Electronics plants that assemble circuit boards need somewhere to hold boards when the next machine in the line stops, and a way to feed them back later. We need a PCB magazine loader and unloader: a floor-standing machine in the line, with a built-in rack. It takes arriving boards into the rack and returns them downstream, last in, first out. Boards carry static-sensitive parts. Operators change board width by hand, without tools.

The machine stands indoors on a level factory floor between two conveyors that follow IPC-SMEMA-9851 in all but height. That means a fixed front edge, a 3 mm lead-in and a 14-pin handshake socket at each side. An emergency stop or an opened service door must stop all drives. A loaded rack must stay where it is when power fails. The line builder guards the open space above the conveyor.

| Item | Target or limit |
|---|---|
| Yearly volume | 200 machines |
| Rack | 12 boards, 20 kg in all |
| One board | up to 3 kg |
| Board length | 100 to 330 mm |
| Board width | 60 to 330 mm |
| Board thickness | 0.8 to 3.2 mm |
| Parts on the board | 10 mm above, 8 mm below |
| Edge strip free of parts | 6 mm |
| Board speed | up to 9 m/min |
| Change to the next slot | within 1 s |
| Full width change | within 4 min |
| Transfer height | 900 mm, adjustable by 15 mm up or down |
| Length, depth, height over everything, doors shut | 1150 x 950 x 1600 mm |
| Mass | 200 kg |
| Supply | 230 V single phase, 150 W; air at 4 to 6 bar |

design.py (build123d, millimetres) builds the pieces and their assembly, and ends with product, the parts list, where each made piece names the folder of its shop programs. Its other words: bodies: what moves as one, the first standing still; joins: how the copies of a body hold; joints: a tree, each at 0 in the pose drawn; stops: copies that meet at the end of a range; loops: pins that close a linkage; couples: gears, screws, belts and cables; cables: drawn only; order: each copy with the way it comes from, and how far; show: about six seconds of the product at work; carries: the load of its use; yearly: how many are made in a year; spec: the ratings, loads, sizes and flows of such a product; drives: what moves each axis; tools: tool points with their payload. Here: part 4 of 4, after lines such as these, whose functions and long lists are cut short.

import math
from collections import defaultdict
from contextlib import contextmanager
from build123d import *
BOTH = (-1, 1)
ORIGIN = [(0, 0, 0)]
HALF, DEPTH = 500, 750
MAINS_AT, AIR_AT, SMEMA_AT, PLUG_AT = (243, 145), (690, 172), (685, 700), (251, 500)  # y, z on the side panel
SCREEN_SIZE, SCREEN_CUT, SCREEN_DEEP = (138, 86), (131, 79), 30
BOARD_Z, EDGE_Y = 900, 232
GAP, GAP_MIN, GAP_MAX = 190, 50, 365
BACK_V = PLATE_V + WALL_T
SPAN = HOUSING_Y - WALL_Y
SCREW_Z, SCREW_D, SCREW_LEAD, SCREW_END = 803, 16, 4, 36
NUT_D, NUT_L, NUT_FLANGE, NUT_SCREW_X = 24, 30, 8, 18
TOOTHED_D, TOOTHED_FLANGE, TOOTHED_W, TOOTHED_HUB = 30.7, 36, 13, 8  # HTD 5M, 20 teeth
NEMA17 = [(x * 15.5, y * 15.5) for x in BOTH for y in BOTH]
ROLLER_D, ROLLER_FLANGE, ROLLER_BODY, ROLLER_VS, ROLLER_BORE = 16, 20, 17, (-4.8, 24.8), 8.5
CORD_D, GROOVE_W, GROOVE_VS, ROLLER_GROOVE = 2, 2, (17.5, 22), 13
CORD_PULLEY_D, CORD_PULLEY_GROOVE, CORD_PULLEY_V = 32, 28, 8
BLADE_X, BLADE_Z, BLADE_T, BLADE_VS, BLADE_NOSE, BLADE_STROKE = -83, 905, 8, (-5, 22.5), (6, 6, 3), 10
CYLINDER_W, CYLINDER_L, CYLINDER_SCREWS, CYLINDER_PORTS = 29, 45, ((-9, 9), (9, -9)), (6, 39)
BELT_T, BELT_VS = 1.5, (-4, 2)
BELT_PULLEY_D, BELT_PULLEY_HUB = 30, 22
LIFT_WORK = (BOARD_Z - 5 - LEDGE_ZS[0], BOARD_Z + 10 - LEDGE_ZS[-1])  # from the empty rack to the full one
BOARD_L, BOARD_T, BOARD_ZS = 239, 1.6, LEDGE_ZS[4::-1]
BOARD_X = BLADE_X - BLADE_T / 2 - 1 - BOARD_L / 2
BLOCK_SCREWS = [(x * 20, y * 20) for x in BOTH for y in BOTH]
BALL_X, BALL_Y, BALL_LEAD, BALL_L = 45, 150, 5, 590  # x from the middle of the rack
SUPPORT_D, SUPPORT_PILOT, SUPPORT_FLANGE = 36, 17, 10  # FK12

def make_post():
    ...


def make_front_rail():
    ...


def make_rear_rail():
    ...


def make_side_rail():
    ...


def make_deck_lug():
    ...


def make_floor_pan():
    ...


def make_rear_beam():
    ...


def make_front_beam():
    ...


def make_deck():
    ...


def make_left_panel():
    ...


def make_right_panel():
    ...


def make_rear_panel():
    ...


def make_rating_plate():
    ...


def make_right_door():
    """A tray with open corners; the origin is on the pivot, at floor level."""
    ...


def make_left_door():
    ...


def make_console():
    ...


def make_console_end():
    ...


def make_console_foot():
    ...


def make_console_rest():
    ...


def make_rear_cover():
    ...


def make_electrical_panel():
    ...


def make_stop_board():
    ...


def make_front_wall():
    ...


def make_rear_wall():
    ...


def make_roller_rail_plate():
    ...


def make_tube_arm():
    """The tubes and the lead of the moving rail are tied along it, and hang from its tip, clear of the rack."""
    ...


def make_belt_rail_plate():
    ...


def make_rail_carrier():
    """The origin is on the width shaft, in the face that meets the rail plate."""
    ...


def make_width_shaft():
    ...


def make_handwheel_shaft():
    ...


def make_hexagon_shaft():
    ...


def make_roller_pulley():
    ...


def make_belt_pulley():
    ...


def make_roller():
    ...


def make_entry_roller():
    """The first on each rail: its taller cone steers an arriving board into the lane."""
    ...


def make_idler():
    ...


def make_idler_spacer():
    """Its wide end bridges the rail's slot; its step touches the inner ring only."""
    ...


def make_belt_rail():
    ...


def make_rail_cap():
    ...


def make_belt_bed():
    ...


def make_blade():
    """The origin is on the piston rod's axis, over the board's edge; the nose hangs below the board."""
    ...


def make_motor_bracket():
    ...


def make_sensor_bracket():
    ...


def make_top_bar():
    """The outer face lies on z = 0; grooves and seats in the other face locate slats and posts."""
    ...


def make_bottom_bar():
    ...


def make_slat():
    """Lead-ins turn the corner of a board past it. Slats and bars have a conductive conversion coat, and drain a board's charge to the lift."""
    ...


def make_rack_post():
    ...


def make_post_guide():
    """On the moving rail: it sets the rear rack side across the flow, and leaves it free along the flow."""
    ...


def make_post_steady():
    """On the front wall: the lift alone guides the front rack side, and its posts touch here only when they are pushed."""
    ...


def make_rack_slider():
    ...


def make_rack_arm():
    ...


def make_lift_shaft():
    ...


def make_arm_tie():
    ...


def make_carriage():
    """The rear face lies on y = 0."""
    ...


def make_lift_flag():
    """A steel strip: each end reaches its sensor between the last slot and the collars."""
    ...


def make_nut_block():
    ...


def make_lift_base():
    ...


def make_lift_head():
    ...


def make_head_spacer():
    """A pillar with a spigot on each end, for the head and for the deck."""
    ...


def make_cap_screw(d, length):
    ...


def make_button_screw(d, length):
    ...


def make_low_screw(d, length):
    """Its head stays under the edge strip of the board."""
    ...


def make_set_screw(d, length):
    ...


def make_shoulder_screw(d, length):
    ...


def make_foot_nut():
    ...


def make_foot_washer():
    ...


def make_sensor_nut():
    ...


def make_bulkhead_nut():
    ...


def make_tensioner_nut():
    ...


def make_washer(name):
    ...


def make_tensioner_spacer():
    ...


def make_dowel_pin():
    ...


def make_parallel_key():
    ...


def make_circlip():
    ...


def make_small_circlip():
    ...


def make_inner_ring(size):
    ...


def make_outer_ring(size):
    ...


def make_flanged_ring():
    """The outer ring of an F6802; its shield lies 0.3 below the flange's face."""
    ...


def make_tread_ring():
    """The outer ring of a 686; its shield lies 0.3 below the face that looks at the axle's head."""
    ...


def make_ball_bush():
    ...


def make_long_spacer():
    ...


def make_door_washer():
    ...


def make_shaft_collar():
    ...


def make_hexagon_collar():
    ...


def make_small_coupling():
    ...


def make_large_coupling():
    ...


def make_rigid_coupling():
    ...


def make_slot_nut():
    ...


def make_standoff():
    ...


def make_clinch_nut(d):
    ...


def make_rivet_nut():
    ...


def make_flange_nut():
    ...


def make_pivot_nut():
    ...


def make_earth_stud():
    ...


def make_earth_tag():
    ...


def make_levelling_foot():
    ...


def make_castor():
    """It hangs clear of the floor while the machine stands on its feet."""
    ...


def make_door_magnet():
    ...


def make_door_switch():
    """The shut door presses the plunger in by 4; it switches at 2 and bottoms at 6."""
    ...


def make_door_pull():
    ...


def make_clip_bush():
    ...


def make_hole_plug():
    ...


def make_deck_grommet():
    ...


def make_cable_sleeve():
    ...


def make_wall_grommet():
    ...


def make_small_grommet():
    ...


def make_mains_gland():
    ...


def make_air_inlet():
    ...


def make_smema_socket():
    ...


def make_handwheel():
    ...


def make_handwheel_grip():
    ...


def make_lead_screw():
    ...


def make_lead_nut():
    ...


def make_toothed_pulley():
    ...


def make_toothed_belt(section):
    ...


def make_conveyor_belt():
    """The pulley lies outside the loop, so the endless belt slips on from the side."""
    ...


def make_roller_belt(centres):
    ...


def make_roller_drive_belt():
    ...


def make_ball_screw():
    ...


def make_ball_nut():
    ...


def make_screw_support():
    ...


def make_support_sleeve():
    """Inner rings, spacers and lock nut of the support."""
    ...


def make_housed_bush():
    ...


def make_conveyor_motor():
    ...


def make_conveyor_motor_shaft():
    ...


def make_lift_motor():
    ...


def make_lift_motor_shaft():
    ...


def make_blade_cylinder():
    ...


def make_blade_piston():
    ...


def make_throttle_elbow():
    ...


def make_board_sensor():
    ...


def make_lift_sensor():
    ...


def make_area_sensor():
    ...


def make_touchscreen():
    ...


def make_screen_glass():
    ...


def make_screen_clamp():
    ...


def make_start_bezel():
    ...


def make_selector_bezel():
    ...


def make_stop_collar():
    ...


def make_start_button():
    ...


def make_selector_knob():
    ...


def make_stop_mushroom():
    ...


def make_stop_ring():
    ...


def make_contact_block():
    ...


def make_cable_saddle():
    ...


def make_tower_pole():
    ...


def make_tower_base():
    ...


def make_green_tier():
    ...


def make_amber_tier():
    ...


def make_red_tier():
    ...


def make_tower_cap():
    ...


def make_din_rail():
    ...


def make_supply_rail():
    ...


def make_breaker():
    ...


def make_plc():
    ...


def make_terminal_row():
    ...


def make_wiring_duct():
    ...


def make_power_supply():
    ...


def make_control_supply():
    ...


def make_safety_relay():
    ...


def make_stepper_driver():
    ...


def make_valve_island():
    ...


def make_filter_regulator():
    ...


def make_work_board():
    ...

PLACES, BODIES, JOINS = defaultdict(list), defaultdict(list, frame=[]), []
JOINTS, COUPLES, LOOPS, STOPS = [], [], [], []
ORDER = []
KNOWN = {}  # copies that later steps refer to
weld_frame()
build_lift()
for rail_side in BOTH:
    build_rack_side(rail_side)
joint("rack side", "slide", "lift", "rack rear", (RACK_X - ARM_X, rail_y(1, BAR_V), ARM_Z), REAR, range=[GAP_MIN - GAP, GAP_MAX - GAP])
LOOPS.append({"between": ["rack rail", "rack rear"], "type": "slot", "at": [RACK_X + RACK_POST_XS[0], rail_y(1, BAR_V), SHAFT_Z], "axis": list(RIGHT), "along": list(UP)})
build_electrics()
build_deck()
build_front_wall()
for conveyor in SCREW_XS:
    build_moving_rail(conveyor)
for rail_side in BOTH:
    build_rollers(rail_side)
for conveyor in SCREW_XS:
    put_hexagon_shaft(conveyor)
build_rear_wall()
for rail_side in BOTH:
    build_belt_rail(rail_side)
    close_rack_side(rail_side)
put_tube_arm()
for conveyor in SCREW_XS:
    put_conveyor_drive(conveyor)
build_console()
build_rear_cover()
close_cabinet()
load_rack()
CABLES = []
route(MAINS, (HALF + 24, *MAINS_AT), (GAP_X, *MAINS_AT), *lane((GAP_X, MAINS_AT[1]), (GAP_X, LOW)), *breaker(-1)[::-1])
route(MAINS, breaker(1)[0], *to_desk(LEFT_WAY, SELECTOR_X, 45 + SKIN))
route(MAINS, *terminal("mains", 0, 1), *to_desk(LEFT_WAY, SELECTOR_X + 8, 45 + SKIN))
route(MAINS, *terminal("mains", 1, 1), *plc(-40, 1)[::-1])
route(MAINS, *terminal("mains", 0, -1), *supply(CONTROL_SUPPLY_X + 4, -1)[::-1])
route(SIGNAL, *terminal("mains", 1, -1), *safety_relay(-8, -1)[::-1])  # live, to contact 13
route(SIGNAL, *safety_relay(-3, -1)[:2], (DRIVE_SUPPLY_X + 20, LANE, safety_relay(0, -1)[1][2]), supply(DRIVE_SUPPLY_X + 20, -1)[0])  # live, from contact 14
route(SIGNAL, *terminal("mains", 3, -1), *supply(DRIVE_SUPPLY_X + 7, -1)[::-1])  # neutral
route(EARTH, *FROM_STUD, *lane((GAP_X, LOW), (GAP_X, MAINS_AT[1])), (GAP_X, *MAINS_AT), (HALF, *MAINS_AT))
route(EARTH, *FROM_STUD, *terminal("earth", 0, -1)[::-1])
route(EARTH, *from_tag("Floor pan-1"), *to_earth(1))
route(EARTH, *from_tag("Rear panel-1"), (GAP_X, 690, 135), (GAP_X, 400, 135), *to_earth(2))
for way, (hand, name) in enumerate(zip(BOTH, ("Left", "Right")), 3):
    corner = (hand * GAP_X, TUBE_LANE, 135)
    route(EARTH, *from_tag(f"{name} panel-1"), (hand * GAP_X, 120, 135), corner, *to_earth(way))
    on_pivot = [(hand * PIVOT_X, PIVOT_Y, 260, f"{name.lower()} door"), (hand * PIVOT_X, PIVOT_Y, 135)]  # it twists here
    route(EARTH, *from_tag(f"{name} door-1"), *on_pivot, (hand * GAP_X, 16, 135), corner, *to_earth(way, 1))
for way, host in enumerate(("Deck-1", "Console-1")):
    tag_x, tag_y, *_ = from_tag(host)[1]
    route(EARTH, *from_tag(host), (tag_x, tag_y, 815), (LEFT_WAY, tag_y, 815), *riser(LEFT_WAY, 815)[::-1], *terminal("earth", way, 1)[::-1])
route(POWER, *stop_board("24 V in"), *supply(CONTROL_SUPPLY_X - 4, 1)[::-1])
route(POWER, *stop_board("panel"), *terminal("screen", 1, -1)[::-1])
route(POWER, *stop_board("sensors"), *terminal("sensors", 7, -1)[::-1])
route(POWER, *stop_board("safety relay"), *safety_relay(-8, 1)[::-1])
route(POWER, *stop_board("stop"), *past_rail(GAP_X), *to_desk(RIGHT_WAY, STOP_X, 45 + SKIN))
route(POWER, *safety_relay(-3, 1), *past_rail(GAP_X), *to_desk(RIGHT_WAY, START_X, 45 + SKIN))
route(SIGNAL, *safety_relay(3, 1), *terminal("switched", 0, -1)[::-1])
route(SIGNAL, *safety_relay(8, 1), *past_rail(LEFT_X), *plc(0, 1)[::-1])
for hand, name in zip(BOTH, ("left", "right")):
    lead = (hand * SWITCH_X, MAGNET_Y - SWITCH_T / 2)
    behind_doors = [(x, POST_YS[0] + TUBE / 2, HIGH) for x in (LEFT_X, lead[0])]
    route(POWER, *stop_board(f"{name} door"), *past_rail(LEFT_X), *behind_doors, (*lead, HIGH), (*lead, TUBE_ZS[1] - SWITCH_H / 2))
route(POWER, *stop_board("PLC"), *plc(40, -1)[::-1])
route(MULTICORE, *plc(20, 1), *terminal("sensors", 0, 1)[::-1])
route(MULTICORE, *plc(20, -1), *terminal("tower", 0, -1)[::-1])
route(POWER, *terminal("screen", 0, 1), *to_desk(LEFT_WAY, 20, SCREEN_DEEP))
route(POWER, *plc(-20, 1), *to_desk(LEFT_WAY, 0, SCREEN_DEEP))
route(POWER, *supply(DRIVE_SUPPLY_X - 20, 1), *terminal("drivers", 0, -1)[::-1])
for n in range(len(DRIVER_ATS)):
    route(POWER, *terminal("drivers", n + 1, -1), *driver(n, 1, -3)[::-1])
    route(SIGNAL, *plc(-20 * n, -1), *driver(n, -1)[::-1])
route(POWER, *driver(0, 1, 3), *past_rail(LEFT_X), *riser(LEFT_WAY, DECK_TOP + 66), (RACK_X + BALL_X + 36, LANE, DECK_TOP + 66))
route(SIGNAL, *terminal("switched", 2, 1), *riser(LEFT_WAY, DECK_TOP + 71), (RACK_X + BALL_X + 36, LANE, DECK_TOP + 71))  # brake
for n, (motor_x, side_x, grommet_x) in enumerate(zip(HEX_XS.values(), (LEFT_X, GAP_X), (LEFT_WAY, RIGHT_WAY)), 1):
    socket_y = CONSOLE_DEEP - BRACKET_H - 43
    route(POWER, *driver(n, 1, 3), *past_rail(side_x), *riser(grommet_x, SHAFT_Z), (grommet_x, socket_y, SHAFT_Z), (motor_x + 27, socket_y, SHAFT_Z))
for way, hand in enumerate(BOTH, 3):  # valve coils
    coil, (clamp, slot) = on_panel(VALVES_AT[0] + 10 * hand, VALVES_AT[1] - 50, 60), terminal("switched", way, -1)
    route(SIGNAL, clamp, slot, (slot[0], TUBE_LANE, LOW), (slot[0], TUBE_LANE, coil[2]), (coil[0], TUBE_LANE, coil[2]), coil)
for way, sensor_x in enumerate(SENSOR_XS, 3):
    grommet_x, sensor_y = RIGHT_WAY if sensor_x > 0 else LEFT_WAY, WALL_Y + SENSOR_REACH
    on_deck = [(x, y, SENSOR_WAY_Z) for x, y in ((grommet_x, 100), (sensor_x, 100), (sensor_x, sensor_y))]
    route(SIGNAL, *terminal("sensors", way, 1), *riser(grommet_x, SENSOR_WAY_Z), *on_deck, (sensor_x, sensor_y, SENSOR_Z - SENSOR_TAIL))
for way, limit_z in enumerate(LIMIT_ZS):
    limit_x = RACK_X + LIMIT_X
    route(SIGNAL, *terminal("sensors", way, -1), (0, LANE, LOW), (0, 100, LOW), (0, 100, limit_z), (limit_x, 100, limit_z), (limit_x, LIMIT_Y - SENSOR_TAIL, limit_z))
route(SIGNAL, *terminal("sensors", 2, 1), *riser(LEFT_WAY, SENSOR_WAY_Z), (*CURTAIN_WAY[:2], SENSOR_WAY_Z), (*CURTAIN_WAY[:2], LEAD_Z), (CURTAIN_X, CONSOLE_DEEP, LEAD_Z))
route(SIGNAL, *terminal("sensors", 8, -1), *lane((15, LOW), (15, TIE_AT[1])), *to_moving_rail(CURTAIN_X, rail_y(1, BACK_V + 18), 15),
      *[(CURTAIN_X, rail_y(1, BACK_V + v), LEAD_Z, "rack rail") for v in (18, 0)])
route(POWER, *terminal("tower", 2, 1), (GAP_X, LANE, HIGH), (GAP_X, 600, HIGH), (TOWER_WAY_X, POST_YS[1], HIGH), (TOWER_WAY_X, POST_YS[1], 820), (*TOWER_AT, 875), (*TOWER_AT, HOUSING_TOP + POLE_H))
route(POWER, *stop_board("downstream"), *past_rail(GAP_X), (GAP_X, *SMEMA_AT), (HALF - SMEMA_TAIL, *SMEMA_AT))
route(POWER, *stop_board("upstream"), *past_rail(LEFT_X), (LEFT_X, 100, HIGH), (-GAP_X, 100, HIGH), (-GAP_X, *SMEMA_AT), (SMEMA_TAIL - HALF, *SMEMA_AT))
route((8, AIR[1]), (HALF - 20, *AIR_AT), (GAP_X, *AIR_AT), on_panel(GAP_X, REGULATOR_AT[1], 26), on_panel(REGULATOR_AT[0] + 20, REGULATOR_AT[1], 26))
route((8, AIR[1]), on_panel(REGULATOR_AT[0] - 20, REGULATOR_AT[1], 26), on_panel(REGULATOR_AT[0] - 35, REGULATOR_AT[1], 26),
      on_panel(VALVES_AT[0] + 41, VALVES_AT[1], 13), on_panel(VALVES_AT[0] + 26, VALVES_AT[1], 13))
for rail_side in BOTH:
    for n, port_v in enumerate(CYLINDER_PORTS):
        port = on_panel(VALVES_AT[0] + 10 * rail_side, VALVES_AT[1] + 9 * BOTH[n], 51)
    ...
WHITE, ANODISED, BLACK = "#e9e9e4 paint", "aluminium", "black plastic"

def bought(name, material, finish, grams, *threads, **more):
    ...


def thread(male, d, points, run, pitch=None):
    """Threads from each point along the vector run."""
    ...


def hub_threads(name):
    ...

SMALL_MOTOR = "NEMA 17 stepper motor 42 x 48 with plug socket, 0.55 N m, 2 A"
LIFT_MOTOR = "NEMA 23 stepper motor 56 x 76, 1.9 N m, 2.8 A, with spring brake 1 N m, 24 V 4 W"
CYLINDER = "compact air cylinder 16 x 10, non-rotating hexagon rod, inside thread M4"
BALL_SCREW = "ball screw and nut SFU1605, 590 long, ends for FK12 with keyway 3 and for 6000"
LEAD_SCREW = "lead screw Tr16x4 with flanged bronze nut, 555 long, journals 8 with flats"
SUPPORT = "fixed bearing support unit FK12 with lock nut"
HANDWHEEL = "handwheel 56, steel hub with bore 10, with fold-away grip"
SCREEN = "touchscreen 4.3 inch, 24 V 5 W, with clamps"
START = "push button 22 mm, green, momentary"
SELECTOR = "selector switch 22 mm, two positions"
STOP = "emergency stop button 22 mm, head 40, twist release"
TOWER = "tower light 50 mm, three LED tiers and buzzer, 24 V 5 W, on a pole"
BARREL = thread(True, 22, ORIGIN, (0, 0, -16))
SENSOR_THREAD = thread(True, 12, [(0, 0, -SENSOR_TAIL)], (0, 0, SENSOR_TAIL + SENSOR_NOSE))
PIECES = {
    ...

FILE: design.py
    "Housed bush": bought("housed linear ball bush 20, block 54 x 50 x 41, 882 N", "aluminium", "aluminium", 255, thread(False, 6, BLOCK_SCREWS, (0, 0, 12))),
    "Shaft collar": bought("shaft collar DIN 705 A20", "steel", "blackened steel", 52, hub_threads("Shaft collar")),
    "Hexagon collar": bought("shaft collar 12 x 28 x 12", "steel", "blackened steel", 44, hub_threads("Hexagon collar")),
    "Small coupling": bought("jaw coupling 20 x 25, bores 5 and 8", "aluminium", "aluminium", 17, hub_threads("Small coupling")),
    "Large coupling": bought("jaw coupling 25 x 30, bores 8 and 10 with keyway 3", "aluminium", "aluminium", 32, hub_threads("Large coupling")),
    "Rigid coupling": bought("rigid sleeve coupling 20 x 30, bores 8 and 10", "steel", "blackened steel", 58, hub_threads("Rigid coupling")),
    "Lead screw": bought(LEAD_SCREW, "steel", "bright steel", 620, thread(True, SCREW_D, [(0, 0, 3)], (0, 0, SPAN - 6), SCREW_LEAD)),
    "Lead nut": bought(LEAD_SCREW, "bronze", "brass", 130, thread(False, SCREW_D, [(0, 0, -NUT_L)], (0, 0, NUT_L + NUT_FLANGE), SCREW_LEAD)),
    "Ball screw": bought(BALL_SCREW, "bearing steel", "bright steel", 900, thread(True, 16, ORIGIN, (0, 0, BALL_L), BALL_LEAD), thread(True, 12, [(0, 0, BALL_L + 22)], (0, 0, 14))),
    "Ball nut": bought(BALL_SCREW, "bearing steel", "grey steel", 220, thread(False, 16, [(0, 0, -10)], (0, 0, 50), BALL_LEAD)),
    "Screw support": bought(SUPPORT, "steel", "blackened steel", 210),
    "Support sleeve": bought(SUPPORT, "bearing steel", "bright steel", 55, thread(False, 12, [(0, 0, SUPPORT_FLANGE)], (0, 0, 8))),
    "Toothed pulley": bought("timing pulley HTD 5M, 20 teeth, 9 mm belt, bore 8", "aluminium", "aluminium", 32, thread(False, 4, [(0, 11, TOOTHED_W + TOOTHED_HUB / 2)], (0, -7, 0))),
    "Toothed belt 980": bought("timing belt HTD 980-5M-9", "rubber", "black rubber", 30, flexible=True),
    "Toothed belt 900": bought("timing belt HTD 900-5M-9", "rubber", "black rubber", 28, flexible=True),
    "Conveyor belt": bought("antistatic flat belt 6 x 1.5, endless, 1060 long", "polyurethane", "#2c3a32 plastic", 12, flexible=True),
    "Roller drive belt": bought("round drive belt 2 mm, endless, 165 long", "polyurethane", "green", 0.7, flexible=True),
    "Roller belt 22": bought("round drive belt 2 mm, endless, 85 long", "polyurethane", "green", 0.3, flexible=True),
    "Roller belt 34": bought("round drive belt 2 mm, endless, 107 long", "polyurethane", "green", 0.4, flexible=True),
    "Roller belt 43": bought("round drive belt 2 mm, endless, 124 long", "polyurethane", "green", 0.5, flexible=True),
    "Conveyor motor": bought(SMALL_MOTOR, "laminated steel", "black paint", 360, thread(False, 3, NEMA17, (0, 0, -4.5))),
    "Conveyor motor shaft": bought(SMALL_MOTOR, "stainless steel", "ground steel", 10),
    "Lift motor": bought(LIFT_MOTOR, "laminated steel", "black paint", 1450),
    "Lift motor shaft": bought(LIFT_MOTOR, "stainless steel", "ground steel", 24),
    "Blade cylinder": bought(CYLINDER, "aluminium", "aluminium", 81, thread(False, 5, [(CYLINDER_W / 2, 0, -z) for z in CYLINDER_PORTS], (-4.5, 0, 0))),
    "Blade piston": bought(CYLINDER, "stainless steel", "stainless steel", 14, thread(False, 4, [(0, 0, BACK_V - BLADE_VS[1])], (0, 0, -10))),
    "Throttle elbow": bought("push-in elbow M5, 4 mm tube, with exhaust throttle", "PBT", BLACK, 8, thread(True, 5, ORIGIN, (0, 0, -4))),
    "Valve island": bought("manifold with two 5/2 solenoid valves, 24 V 2.5 W each", "aluminium", "aluminium", 420),
    "Filter regulator": bought("air filter regulator with gauge and shut-off, 8 mm, 1 to 8 bar", "aluminium", "grey paint", 260),
    "Air inlet": bought("push-in bulkhead union 8 mm, M16 x 1.5", "brass", "nickel", 25, thread(True, 16, ORIGIN, (0, 0, -20), 1.5)),
    "Mains gland": bought("cable gland M16 x 1.5", "PA6", "light grey plastic", 7, thread(True, 16, ORIGIN, (0, 0, -8), 1.5)),
    "Bulkhead nut": bought("lock nut M16 x 1.5", "brass", "nickel", 5, thread(False, 16, ORIGIN, (0, 0, 4), 1.5)),
    "SMEMA socket": bought("square flange receptacle AMP CPC 17-14, 206043-1, SMEMA", "PA6", "dark grey plastic", 14),
    "Levelling foot": bought("machine foot M16, steel base 80, 120 high", "steel", "zinc steel", 330, thread(True, 16, [(0, 0, 28)], (0, 0, 92))),
    "Castor": bought("low machine castor, nylon wheel 40 x 20, 59 high, stem M10 x 13, 80 kg", "steel", "dark grey paint", 130, thread(True, 10, ORIGIN, (0, 0, 13))),
    "Door magnet": bought("pot magnet 16 x 20, 20 N, with stud M4 x 12", "steel", "zinc steel", 28, thread(True, 4, ORIGIN, (0, 0, -12))),
    "Door switch": bought("door interlock switch with plunger, two poles, 24 V 3 A", "PBT", BLACK, 12),
    "Door pull": bought("snap-in flush pull 42 x 120", "ABS", BLACK, 24),
    "Clip bush": bought("snap-in bush 10 for a 12.7 hole", "PA6", BLACK, 1),
    "Hole plug": bought("snap-in blanking plug 12.7", "PA6", "light grey plastic", 1),
    "Deck grommet": bought("grommet for hole 40, plate 10", "rubber", "black rubber", 6),
    "Cable sleeve": bought("sleeve grommet for hole 18, 52 long", "rubber", "black rubber", 5),
    "Wall grommet": bought("grommet for hole 9, plate 12", "rubber", "black rubber", 1),
    "Small grommet": bought("grommet for hole 7, sheet 1.5", "rubber", "light grey plastic", 0.3),
    "Cable saddle": bought("cable tie saddle with M4 insert", "PA6", "white plastic", 3, thread(False, 4, ORIGIN, (0, 0, -8))),
    "Handwheel": bought(HANDWHEEL, "PA6-GF30", BLACK, 70, thread(False, 4, [(0, 16, 8)], (0, -11, 0))),
    "Handwheel grip": bought(HANDWHEEL, "PA6-GF30", BLACK, 8),
    "Board sensor": bought("reflective sensor M12, background cut off at 40, 24 V, NPN", "brass", "nickel", 25, SENSOR_THREAD),
    "Lift sensor": bought("inductive sensor M12, range 4, 24 V, NPN", "brass", "nickel", 25, SENSOR_THREAD),
    "Area sensor": bought("slim area sensor bar 135, 24 V, on a foot", "aluminium", "black paint", 50),
    "Touchscreen": bought(SCREEN, "ABS", "#77787c plastic", 220, thread(False, 4, [(s * 55, 0, -SCREEN_DEEP) for s in BOTH], (0, 0, 8))),
    "Screen glass": bought(SCREEN, "glass", "#5d6070 plastic", 14),
    "Screen clamp": bought("panel clamp for the touchscreen", "steel", "zinc steel", 14),
    "Start bezel": bought(START, "zinc", "chrome", 25, BARREL),
    "Start button": bought(START, "PC", "#1f9a45 plastic", 2),
    "Selector bezel": bought(SELECTOR, "zinc", "chrome", 25, BARREL),
    "Selector knob": bought(SELECTOR, "PC", BLACK, 4),
    "Stop collar": bought(STOP, "zinc", "chrome", 25, BARREL),
    "Stop mushroom": bought(STOP, "PC", "#c8262c plastic", 15),
    "Stop ring": bought("yellow legend ring 60", "PC", "#e6dc14 plastic", 3),
    "Contact block": bought("two-pole contact block 250 V 10 A with ring nut, for 22 mm controls", "PA6", BLACK, 30, thread(False, 22, ORIGIN, (0, 0, -17))),
    "Tower pole": bought(TOWER, "aluminium", "#d8d4c4 paint", 110),
    "Tower base": bought(TOWER, "ABS", "#c4bca4 plastic", 110),
    "Green tier": bought(TOWER, "PC", "#1d6b14 plastic", 45),
    "Amber tier": bought(TOWER, "PC", "#ffc832 plastic", 45),
    "Red tier": bought(TOWER, "PC", "#b81c1c plastic", 45),
    "Tower cap": bought(TOWER, "ABS", "#c4bca4 plastic", 8),
    "DIN rail": bought("top hat rail 35 x 7.5, 380 long", "steel", "zinc steel", 130),
    "Wiring duct": bought("slotted wiring duct 40 x 40, 380 long", "PVC", "grey plastic", 110),
    "Breaker": bought("two-pole circuit breaker and isolator C4, 230 V", "PA6 V0", "light grey plastic", 220),
    "PLC": bought("compact PLC FX1S-30MT, 230 V 21 W, 16 in, 14 transistor out", "ABS V0", "light grey plastic", 450),
    "Terminal row": bought("rail terminal block, 42 ways of 2.5 mm2 with bridges, five of them earth", "PA6 V0", "grey plastic", 340),
    "Supply rail": bought("top hat rail 35 x 7.5, 200 long", "steel", "zinc steel", 67),
    "Power supply": bought("rail power supply HDR-150-24, 24 V 150 W, class II, touch-proof", "PC V0", "dark grey plastic", 310),
    "Control supply": bought("rail power supply HDR-30-24, 24 V 36 W, class II, touch-proof", "PC V0", "dark grey plastic", 120),
    "Safety relay": bought("two-channel safety relay G9SB-301-D, 24 V, three force-guided contacts 250 V 5 A, manual reset", "PA6 V0", "#e6c614 plastic", 120),
    "Stepper driver": bought("stepper driver, 20 to 50 V, 4.2 A peak, with speed oscillator and alarm output", "aluminium", "black paint", 280),
    "Work board": bought("bare laminate board 239 x 189.6 x 1.6", "FR4", "#3f7a4c plastic", 135, prop=True),
}


def copies(name, piece):
    return [where * piece for where in PLACES[name]]


if __name__ == "__main__":
    assembly = Compound(children=[
        *copies("Floor pan", make_floor_pan()),  # Floor pan
        *copies("Post", make_post()),  # Post
        *copies("Front rail", make_front_rail()),  # Front rail
        *copies("Rear rail", make_rear_rail()),  # Rear rail
        *copies("Side rail", make_side_rail()),  # Side rail
        *copies("Front beam", make_front_beam()),  # Front beam
        *copies("Rear beam", make_rear_beam()),  # Rear beam
        *copies("Deck lug", make_deck_lug()),  # Deck lug
        *copies("Earth stud", make_earth_stud()),  # Earth stud
        *copies("Earth tag", make_earth_tag()),  # Earth tag
        *copies("Flange nut", make_flange_nut()),  # Flange nut
        *copies("Rivet nut", make_rivet_nut()),  # Rivet nut
        *copies("Castor", make_castor()),  # Castor
        *copies("Levelling foot", make_levelling_foot()),  # Levelling foot
        *copies("Foot nut", make_foot_nut()),  # Foot nut
        *copies("Foot washer", make_foot_washer()),  # Foot washer
        *copies("Lift base", make_lift_base()),  # Lift base
        *copies("Outer ring 6000", make_outer_ring("6000")),  # Outer ring 6000
        *copies("Inner ring 6000", make_inner_ring("6000")),  # Inner ring 6000
        *copies("Sensor bracket", make_sensor_bracket()),  # Sensor bracket
        *copies("Cap screw M4x12", make_cap_screw(4, 12)),  # Cap screw M4x12
        *copies("Lift sensor", make_lift_sensor()),  # Lift sensor
        *copies("Sensor nut", make_sensor_nut()),  # Sensor nut
        *copies("Cap screw M8x25", make_cap_screw(8, 25)),  # Cap screw M8x25
        *copies("Lift shaft", make_lift_shaft()),  # Lift shaft
        *copies("Shaft collar", make_shaft_collar()),  # Shaft collar
        *copies("Set screw M6x6", make_set_screw(6, 6)),  # Set screw M6x6
        *copies("Carriage", make_carriage()),  # Carriage
        *copies("Housed bush", make_housed_bush()),  # Housed bush
        *copies("Cap screw M6x35", make_cap_screw(6, 35)),  # Cap screw M6x35
        *copies("Lift flag", make_lift_flag()),  # Lift flag
        *copies("Rack arm", make_rack_arm()),  # Rack arm
        *copies("Cap screw M8x20", make_cap_screw(8, 20)),  # Cap screw M8x20
        *copies("Nut block", make_nut_block()),  # Nut block
        *copies("Cap screw M8x40", make_cap_screw(8, 40)),  # Cap screw M8x40
        *copies("Ball nut", make_ball_nut()),  # Ball nut
        *copies("Ball screw", make_ball_screw()),  # Ball screw
        *copies("Small circlip", make_small_circlip()),  # Small circlip
        *copies("Cap screw M5x20", make_cap_screw(5, 20)),  # Cap screw M5x20
        *copies("Rack slider", make_rack_slider()),  # Rack slider
        *copies("Ball bush", make_ball_bush()),  # Ball bush
        *copies("Arm tie", make_arm_tie()),  # Arm tie
        *copies("Lift head", make_lift_head()),  # Lift head
        *copies("Screw support", make_screw_support()),  # Screw support
        *copies("Support sleeve", make_support_sleeve()),  # Support sleeve
        *copies("Cap screw M4x20", make_cap_screw(4, 20)),  # Cap screw M4x20
        *copies("Head spacer", make_head_spacer()),  # Head spacer
        *copies("Large washer", make_washer("Large washer")),  # Large washer
        *copies("Parallel key", make_parallel_key()),  # Parallel key
        *copies("Bottom bar", make_bottom_bar()),  # Bottom bar
        *copies("Slat", make_slat()),  # Slat
        *copies("Rack post", make_rack_post()),  # Rack post
        *copies("Cap screw M4x16", make_cap_screw(4, 16)),  # Cap screw M4x16
        *copies("Electrical panel", make_electrical_panel()),  # Electrical panel
        *copies("Clinch nut", make_clinch_nut(4)),  # Clinch nut
        *copies("Standoff", make_standoff()),  # Standoff
        *copies("DIN rail", make_din_rail()),  # DIN rail
        *copies("Cap screw M4x8", make_cap_screw(4, 8)),  # Cap screw M4x8
        *copies("Breaker", make_breaker()),  # Breaker
        *copies("PLC", make_plc()),  # PLC
        *copies("Terminal row", make_terminal_row()),  # Terminal row
        *copies("Wiring duct", make_wiring_duct()),  # Wiring duct
        *copies("Supply rail", make_supply_rail()),  # Supply rail
        *copies("Control supply", make_control_supply()),  # Control supply
        *copies("Power supply", make_power_supply()),  # Power supply
        *copies("Safety relay", make_safety_relay()),  # Safety relay
        *copies("Stepper driver", make_stepper_driver()),  # Stepper driver
        *copies("Stop board", make_stop_board()),  # Stop board
        *copies("Cap screw M3x6", make_cap_screw(3, 6)),  # Cap screw M3x6
        *copies("Valve island", make_valve_island()),  # Valve island
        *copies("Filter regulator", make_filter_regulator()),  # Filter regulator
        *copies("Cap screw M5x12", make_cap_screw(5, 12)),  # Cap screw M5x12
        *copies("Deck", make_deck()),  # Deck
        *copies("Cap screw M5x60", make_cap_screw(5, 60)),  # Cap screw M5x60
        *copies("Deck grommet", make_deck_grommet()),  # Deck grommet
        *copies("Cable sleeve", make_cable_sleeve()),  # Cable sleeve
        *copies("Large coupling", make_large_coupling()),  # Large coupling
        *copies("Lift motor", make_lift_motor()),  # Lift motor
        *copies("Lift motor shaft", make_lift_motor_shaft()),  # Lift motor shaft
        *copies("Set screw M4x5", make_set_screw(4, 5)),  # Set screw M4x5
        *copies("Front wall", make_front_wall()),  # Front wall
        *copies("Dowel pin", make_dowel_pin()),  # Dowel pin
        *copies("Outer ring F6802", make_flanged_ring()),  # Outer ring F6802
        *copies("Inner ring F6802", make_inner_ring("F6802")),  # Inner ring F6802
        *copies("Circlip", make_circlip()),  # Circlip
        *copies("Roller pulley", make_roller_pulley()),  # Roller pulley
        *copies("Outer ring 608", make_outer_ring("608")),  # Outer ring 608
        *copies("Inner ring 608", make_inner_ring("608")),  # Inner ring 608
        *copies("Belt pulley", make_belt_pulley()),  # Belt pulley
        *copies("Wall grommet", make_wall_grommet()),  # Wall grommet
        *copies("Board sensor", make_board_sensor()),  # Board sensor
        *copies("Cap screw M6x20", make_cap_screw(6, 20)),  # Cap screw M6x20
        *copies("Width shaft", make_width_shaft()),  # Width shaft
        *copies("Roller rail plate", make_roller_rail_plate()),  # Roller rail plate
        *copies("Rail carrier", make_rail_carrier()),  # Rail carrier
        *copies("Cap screw M5x50", make_cap_screw(5, 50)),  # Cap screw M5x50
        *copies("Lead screw", make_lead_screw()),  # Lead screw
        *copies("Lead nut", make_lead_nut()),  # Lead nut
        *copies("Hexagon shaft", make_hexagon_shaft()),  # Hexagon shaft
        *copies("Set screw M3x5", make_set_screw(3, 5)),  # Set screw M3x5
        *copies("Hexagon collar", make_hexagon_collar()),  # Hexagon collar
        *copies("Belt rail plate", make_belt_rail_plate()),  # Belt rail plate
        *copies("Rear wall", make_rear_wall()),  # Rear wall
        *copies("Toothed pulley", make_toothed_pulley()),  # Toothed pulley
        *copies("Toothed belt 980", make_toothed_belt("rack")),  # Toothed belt 980
        *copies("Toothed belt 900", make_toothed_belt("exit")),  # Toothed belt 900
        *copies("Tensioner spacer", make_tensioner_spacer()),  # Tensioner spacer
        *copies("Outer ring 6200", make_outer_ring("6200")),  # Outer ring 6200
        *copies("Inner ring 6200", make_inner_ring("6200")),  # Inner ring 6200
        *copies("Cap screw M10x35", make_cap_screw(10, 35)),  # Cap screw M10x35
        *copies("Washer M10", make_washer("Washer M10")),  # Washer M10
        *copies("Tensioner nut", make_tensioner_nut()),  # Tensioner nut
        *copies("Post steady", make_post_steady()),  # Post steady
        *copies("Post guide", make_post_guide()),  # Post guide
        *copies("Entry roller", make_entry_roller()),  # Entry roller
        *copies("Roller", make_roller()),  # Roller
        *copies("Outer ring 106", make_outer_ring("106")),  # Outer ring 106
        *copies("Inner ring 106", make_inner_ring("106")),  # Inner ring 106
        *copies("Outer ring 686", make_tread_ring()),  # Outer ring 686
        *copies("Inner ring 686", make_inner_ring("686")),  # Inner ring 686
        *copies("Shoulder screw 6x25", make_shoulder_screw(6, 25)),  # Shoulder screw 6x25
        *copies("Roller drive belt", make_roller_drive_belt()),  # Roller drive belt
        *copies("Roller belt 22", make_roller_belt(22)),  # Roller belt 22
        *copies("Roller belt 34", make_roller_belt(34)),  # Roller belt 34
        *copies("Roller belt 43", make_roller_belt(43)),  # Roller belt 43
        *copies("Blade cylinder", make_blade_cylinder()),  # Blade cylinder
        *copies("Blade piston", make_blade_piston()),  # Blade piston
        *copies("Cap screw M3x50", make_cap_screw(3, 50)),  # Cap screw M3x50
        *copies("Throttle elbow", make_throttle_elbow()),  # Throttle elbow
        *copies("Blade", make_blade()),  # Blade
        *copies("Button screw M4x35", make_button_screw(4, 35)),  # Button screw M4x35
        *copies("Area sensor", make_area_sensor()),  # Area sensor
        *copies("Belt rail", make_belt_rail()),  # Belt rail
        *copies("Slot nut", make_slot_nut()),  # Slot nut
        *copies("Belt bed", make_belt_bed()),  # Belt bed
        *copies("Rail cap", make_rail_cap()),  # Rail cap
        *copies("Button screw M4x10", make_button_screw(4, 10)),  # Button screw M4x10
        *copies("Idler spacer", make_idler_spacer()),  # Idler spacer
        *copies("Idler", make_idler()),  # Idler
        *copies("Outer ring 625", make_outer_ring("625")),  # Outer ring 625
        *copies("Inner ring 625", make_inner_ring("625")),  # Inner ring 625
        *copies("Low screw M5x16", make_low_screw(5, 16)),  # Low screw M5x16
        *copies("Long spacer", make_long_spacer()),  # Long spacer
        *copies("Cap screw M5x40", make_cap_screw(5, 40)),  # Cap screw M5x40
        *copies("Conveyor belt", make_conveyor_belt()),  # Conveyor belt
        *copies("Top bar", make_top_bar()),  # Top bar
        *copies("Tube arm", make_tube_arm()),  # Tube arm
        *copies("Small coupling", make_small_coupling()),  # Small coupling
        *copies("Motor bracket", make_motor_bracket()),  # Motor bracket
        *copies("Conveyor motor", make_conveyor_motor()),  # Conveyor motor
        *copies("Conveyor motor shaft", make_conveyor_motor_shaft()),  # Conveyor motor shaft
        *copies("Rigid coupling", make_rigid_coupling()),  # Rigid coupling
        *copies("Handwheel shaft", make_handwheel_shaft()),  # Handwheel shaft
        *copies("Console rest", make_console_rest()),  # Console rest
        *copies("Console", make_console()),  # Console
        *copies("Console end", make_console_end()),  # Console end
        *copies("Console foot", make_console_foot()),  # Console foot
        *copies("Touchscreen", make_touchscreen()),  # Touchscreen
        *copies("Screen glass", make_screen_glass()),  # Screen glass
        *copies("Screen clamp", make_screen_clamp()),  # Screen clamp
        *copies("Stop ring", make_stop_ring()),  # Stop ring
        *copies("Selector bezel", make_selector_bezel()),  # Selector bezel
        *copies("Selector knob", make_selector_knob()),  # Selector knob
        *copies("Contact block", make_contact_block()),  # Contact block
        *copies("Start bezel", make_start_bezel()),  # Start bezel
        *copies("Start button", make_start_button()),  # Start button
        *copies("Stop collar", make_stop_collar()),  # Stop collar
        *copies("Stop mushroom", make_stop_mushroom()),  # Stop mushroom
        *copies("Cable saddle", make_cable_saddle()),  # Cable saddle
        *copies("Button screw M4x8", make_button_screw(4, 8)),  # Button screw M4x8
        *copies("Clip bush", make_clip_bush()),  # Clip bush
        *copies("Small grommet", make_small_grommet()),  # Small grommet
        *copies("Handwheel", make_handwheel()),  # Handwheel
        *copies("Handwheel grip", make_handwheel_grip()),  # Handwheel grip
        *copies("Rear cover", make_rear_cover()),  # Rear cover
        *copies("Tower pole", make_tower_pole()),  # Tower pole
        *copies("Tower base", make_tower_base()),  # Tower base
        *copies("Green tier", make_green_tier()),  # Green tier
        *copies("Amber tier", make_amber_tier()),  # Amber tier
        *copies("Red tier", make_red_tier()),  # Red tier
        *copies("Tower cap", make_tower_cap()),  # Tower cap
        *copies("Button screw M4x12", make_button_screw(4, 12)),  # Button screw M4x12
        *copies("Button screw M4x16", make_button_screw(4, 16)),  # Button screw M4x16
        *copies("Washer M4", make_washer("Washer M4")),  # Washer M4
        *copies("Door magnet", make_door_magnet()),  # Door magnet
        *copies("Door switch", make_door_switch()),  # Door switch
        *copies("Cap screw M4x25", make_cap_screw(4, 25)),  # Cap screw M4x25
        *copies("Door washer", make_door_washer()),  # Door washer
        *copies("Left door", make_left_door()),  # Left door
        *copies("Door pull", make_door_pull()),  # Door pull
        *copies("Shoulder screw 6x5", make_shoulder_screw(6, 5)),  # Shoulder screw 6x5
        *copies("Pivot nut", make_pivot_nut()),  # Pivot nut
        *copies("Right door", make_right_door()),  # Right door
        *copies("Left panel", make_left_panel()),  # Left panel
        *copies("SMEMA socket", make_smema_socket()),  # SMEMA socket
        *copies("Clinch nut M3", make_clinch_nut(3)),  # Clinch nut M3
        *copies("Button screw M3x8", make_button_screw(3, 8)),  # Button screw M3x8
        *copies("Right panel", make_right_panel()),  # Right panel
        *copies("Mains gland", make_mains_gland()),  # Mains gland
        *copies("Bulkhead nut", make_bulkhead_nut()),  # Bulkhead nut
        *copies("Air inlet", make_air_inlet()),  # Air inlet
        *copies("Hole plug", make_hole_plug()),  # Hole plug
        *copies("Rating plate", make_rating_plate()),  # Rating plate
        *copies("Rear panel", make_rear_panel()),  # Rear panel
        *copies("Work board", make_work_board()),  # Work board
    ])

ROLLER_TURN = 360 / (math.pi * ROLLER_D) * (ROLLER_GROOVE + CORD_D) / (CORD_PULLEY_GROOVE + CORD_D)  # shaft degrees per mm of board
BELT_TURN = 360 / (math.pi * (BELT_PULLEY_D + BELT_T))  # this shaft turns the other way: its pulleys lie outside the belts
SET_DOWN = BOARD_Z - BOARD_ZS[0]

product = {
    "name": "PCB rack loader / unloader",
    "yearly": 200,
    "pieces": PIECES,
    "bodies": BODIES,
    "joins": JOINS,
    "joints": JOINTS,
    "stops": STOPS,
    "loops": LOOPS,
    "couples": COUPLES,
    "drives": [
        # at 600 rpm the motor pulls out at 0.93 N m, and is rated at 0.56; lead 5, efficiency 0.9
        {"joint": "lift", "by": ["Lift motor-1", "Lift motor shaft-1"], "rated": 630, "peak": 1050, "speed": 50, "brake": True},
        # rated at half the holding torque, driven directly; 9 m/min at the board
        {"joint": "rollers", "by": ["Conveyor motor-1", "Conveyor motor shaft-1"], "rated": 0.27, "peak": 0.45, "speed": round(150 * ROLLER_TURN)},
        {"joint": "belts", "by": ["Conveyor motor-2", "Conveyor motor shaft-2"], "rated": 0.27, "peak": 0.45, "speed": round(150 * BELT_TURN)},
        # bore 16, pushing at 5 and 6 bar; it pulls with a fifth less. A valve without current draws its blade back.
        {"joint": "front blade", "by": ["Blade cylinder-1", "Blade piston-1"], "rated": 100, "peak": 120, "speed": 50},
        {"joint": "rear blade", "by": ["Blade cylinder-2", "Blade piston-2"], "rated": 100, "peak": 120, "speed": 50},
    ],
    "carries": [{"on": KNOWN["slats", -1] + KNOWN["slats", 1], "newtons": 200}],
    "tools": [{"on": "Slat-4", "at": [BOARD_X, EDGE_Y + GAP / 2, BOARD_ZS[0]], "payload_kg": 20}],

    # 230 V, 1 A: gland > breaker C4 > selector > terminal row > PLC and control supply; earth to the panel's stud, and on to the earth terminals.
    # 24 V control, 1.5 A: control supply > J1 of the stop board, its only VH plug. The supply's limit, 1.6 A at least, clears each of the three quick fuses:
    #   F1 0.63 A > J2: screen 0.2 A, tower light 0.2 A, handshake relays; F2 0.5 A > J3: sensors 0.2 A; F3 0.63 A > J7: safety relay 0.07 A, brake, valves.
    # Stop: both channels of the safety relay (J7) run in series through the stop button (J4), the left door (J5) and the right door (J6).
    #   Start resets it, unless a contact has welded. 13-14 feeds 230 V to the drive supply, so no contact closes on the drivers' capacitors.
    #   23-24 feeds brake and valves, so the brake closes while the motor still holds. 33-34 pulls X7 to 0 V, as the NPN sensors do their inputs.
    # 24 V drives, 6.25 A: drive supply > terminal row > three drivers, 4 A at peak together, on 1 mm2 leads that bear the supply's limit.
    # Lift motor 2.8 A: driver 1, step and direction from Y0, Y2, alarm to X12. Its brake, 0.17 A: Y3, which drops on that alarm.
    # Roller and belt motors, 2 A each: drivers 2 and 3, run from Y4, Y5. Blade valves, 0.1 A each: Y6, Y7.
    # Handshake (J10, J8, J9): X0 and X1 read the neighbours' contacts; Y14 and Y15 work relays K1 and K2, whose contacts float.
    # Board sensors: X2 entry, X3 rack, X11 rack's exit, X4 belt's end. Lift sensors: X5, X6. Area sensor: X10.
    #   The lift stays still while X2 or X11 sees a board; after a stop it homes only when the rollers have run X3 clear too.
    # Tower light and buzzer: Y10 to Y13. Touchscreen: the PLC's serial port. There are no encoders and no fan.
    # Terminal row: 4 ways mains, 4 drivers, 2 screen, 5 tower, 5 brake and valves, 7 sensor signals and 10 for their supply, 5 earth.
    "cables": CABLES,
    "order": ORDER,
    "show": [
        {"move": {"lift": LIFT_WORK[1], "exit width": 120}, "seconds": 1.2},
        {"move": {"lift": SET_DOWN, "exit width": 0}, "seconds": 1.4},
        {"move": {"front blade": BLADE_STROKE, "rear blade": BLADE_STROKE}, "seconds": 0.4},
        {"move": {"board 1": 600, "rollers": 600 * ROLLER_TURN, "belts": -600 * BELT_TURN}, "seconds": 3, "steady": True},
        {"move": {"front blade": 0, "rear blade": 0}, "seconds": 0.4},
    ],
    "spec": {
        "grams": 150000, "volts": 230, "watts": 150,
        # Past the inlet union the air runs in tubes and bought units, from regulator to valves to cylinders
        "flows": [{"of": "air", "bar": 6, "in": [HALF + 10, *AIR_AT], "out": [HALF - 18, *AIR_AT], "bore": 5}],
    },
}
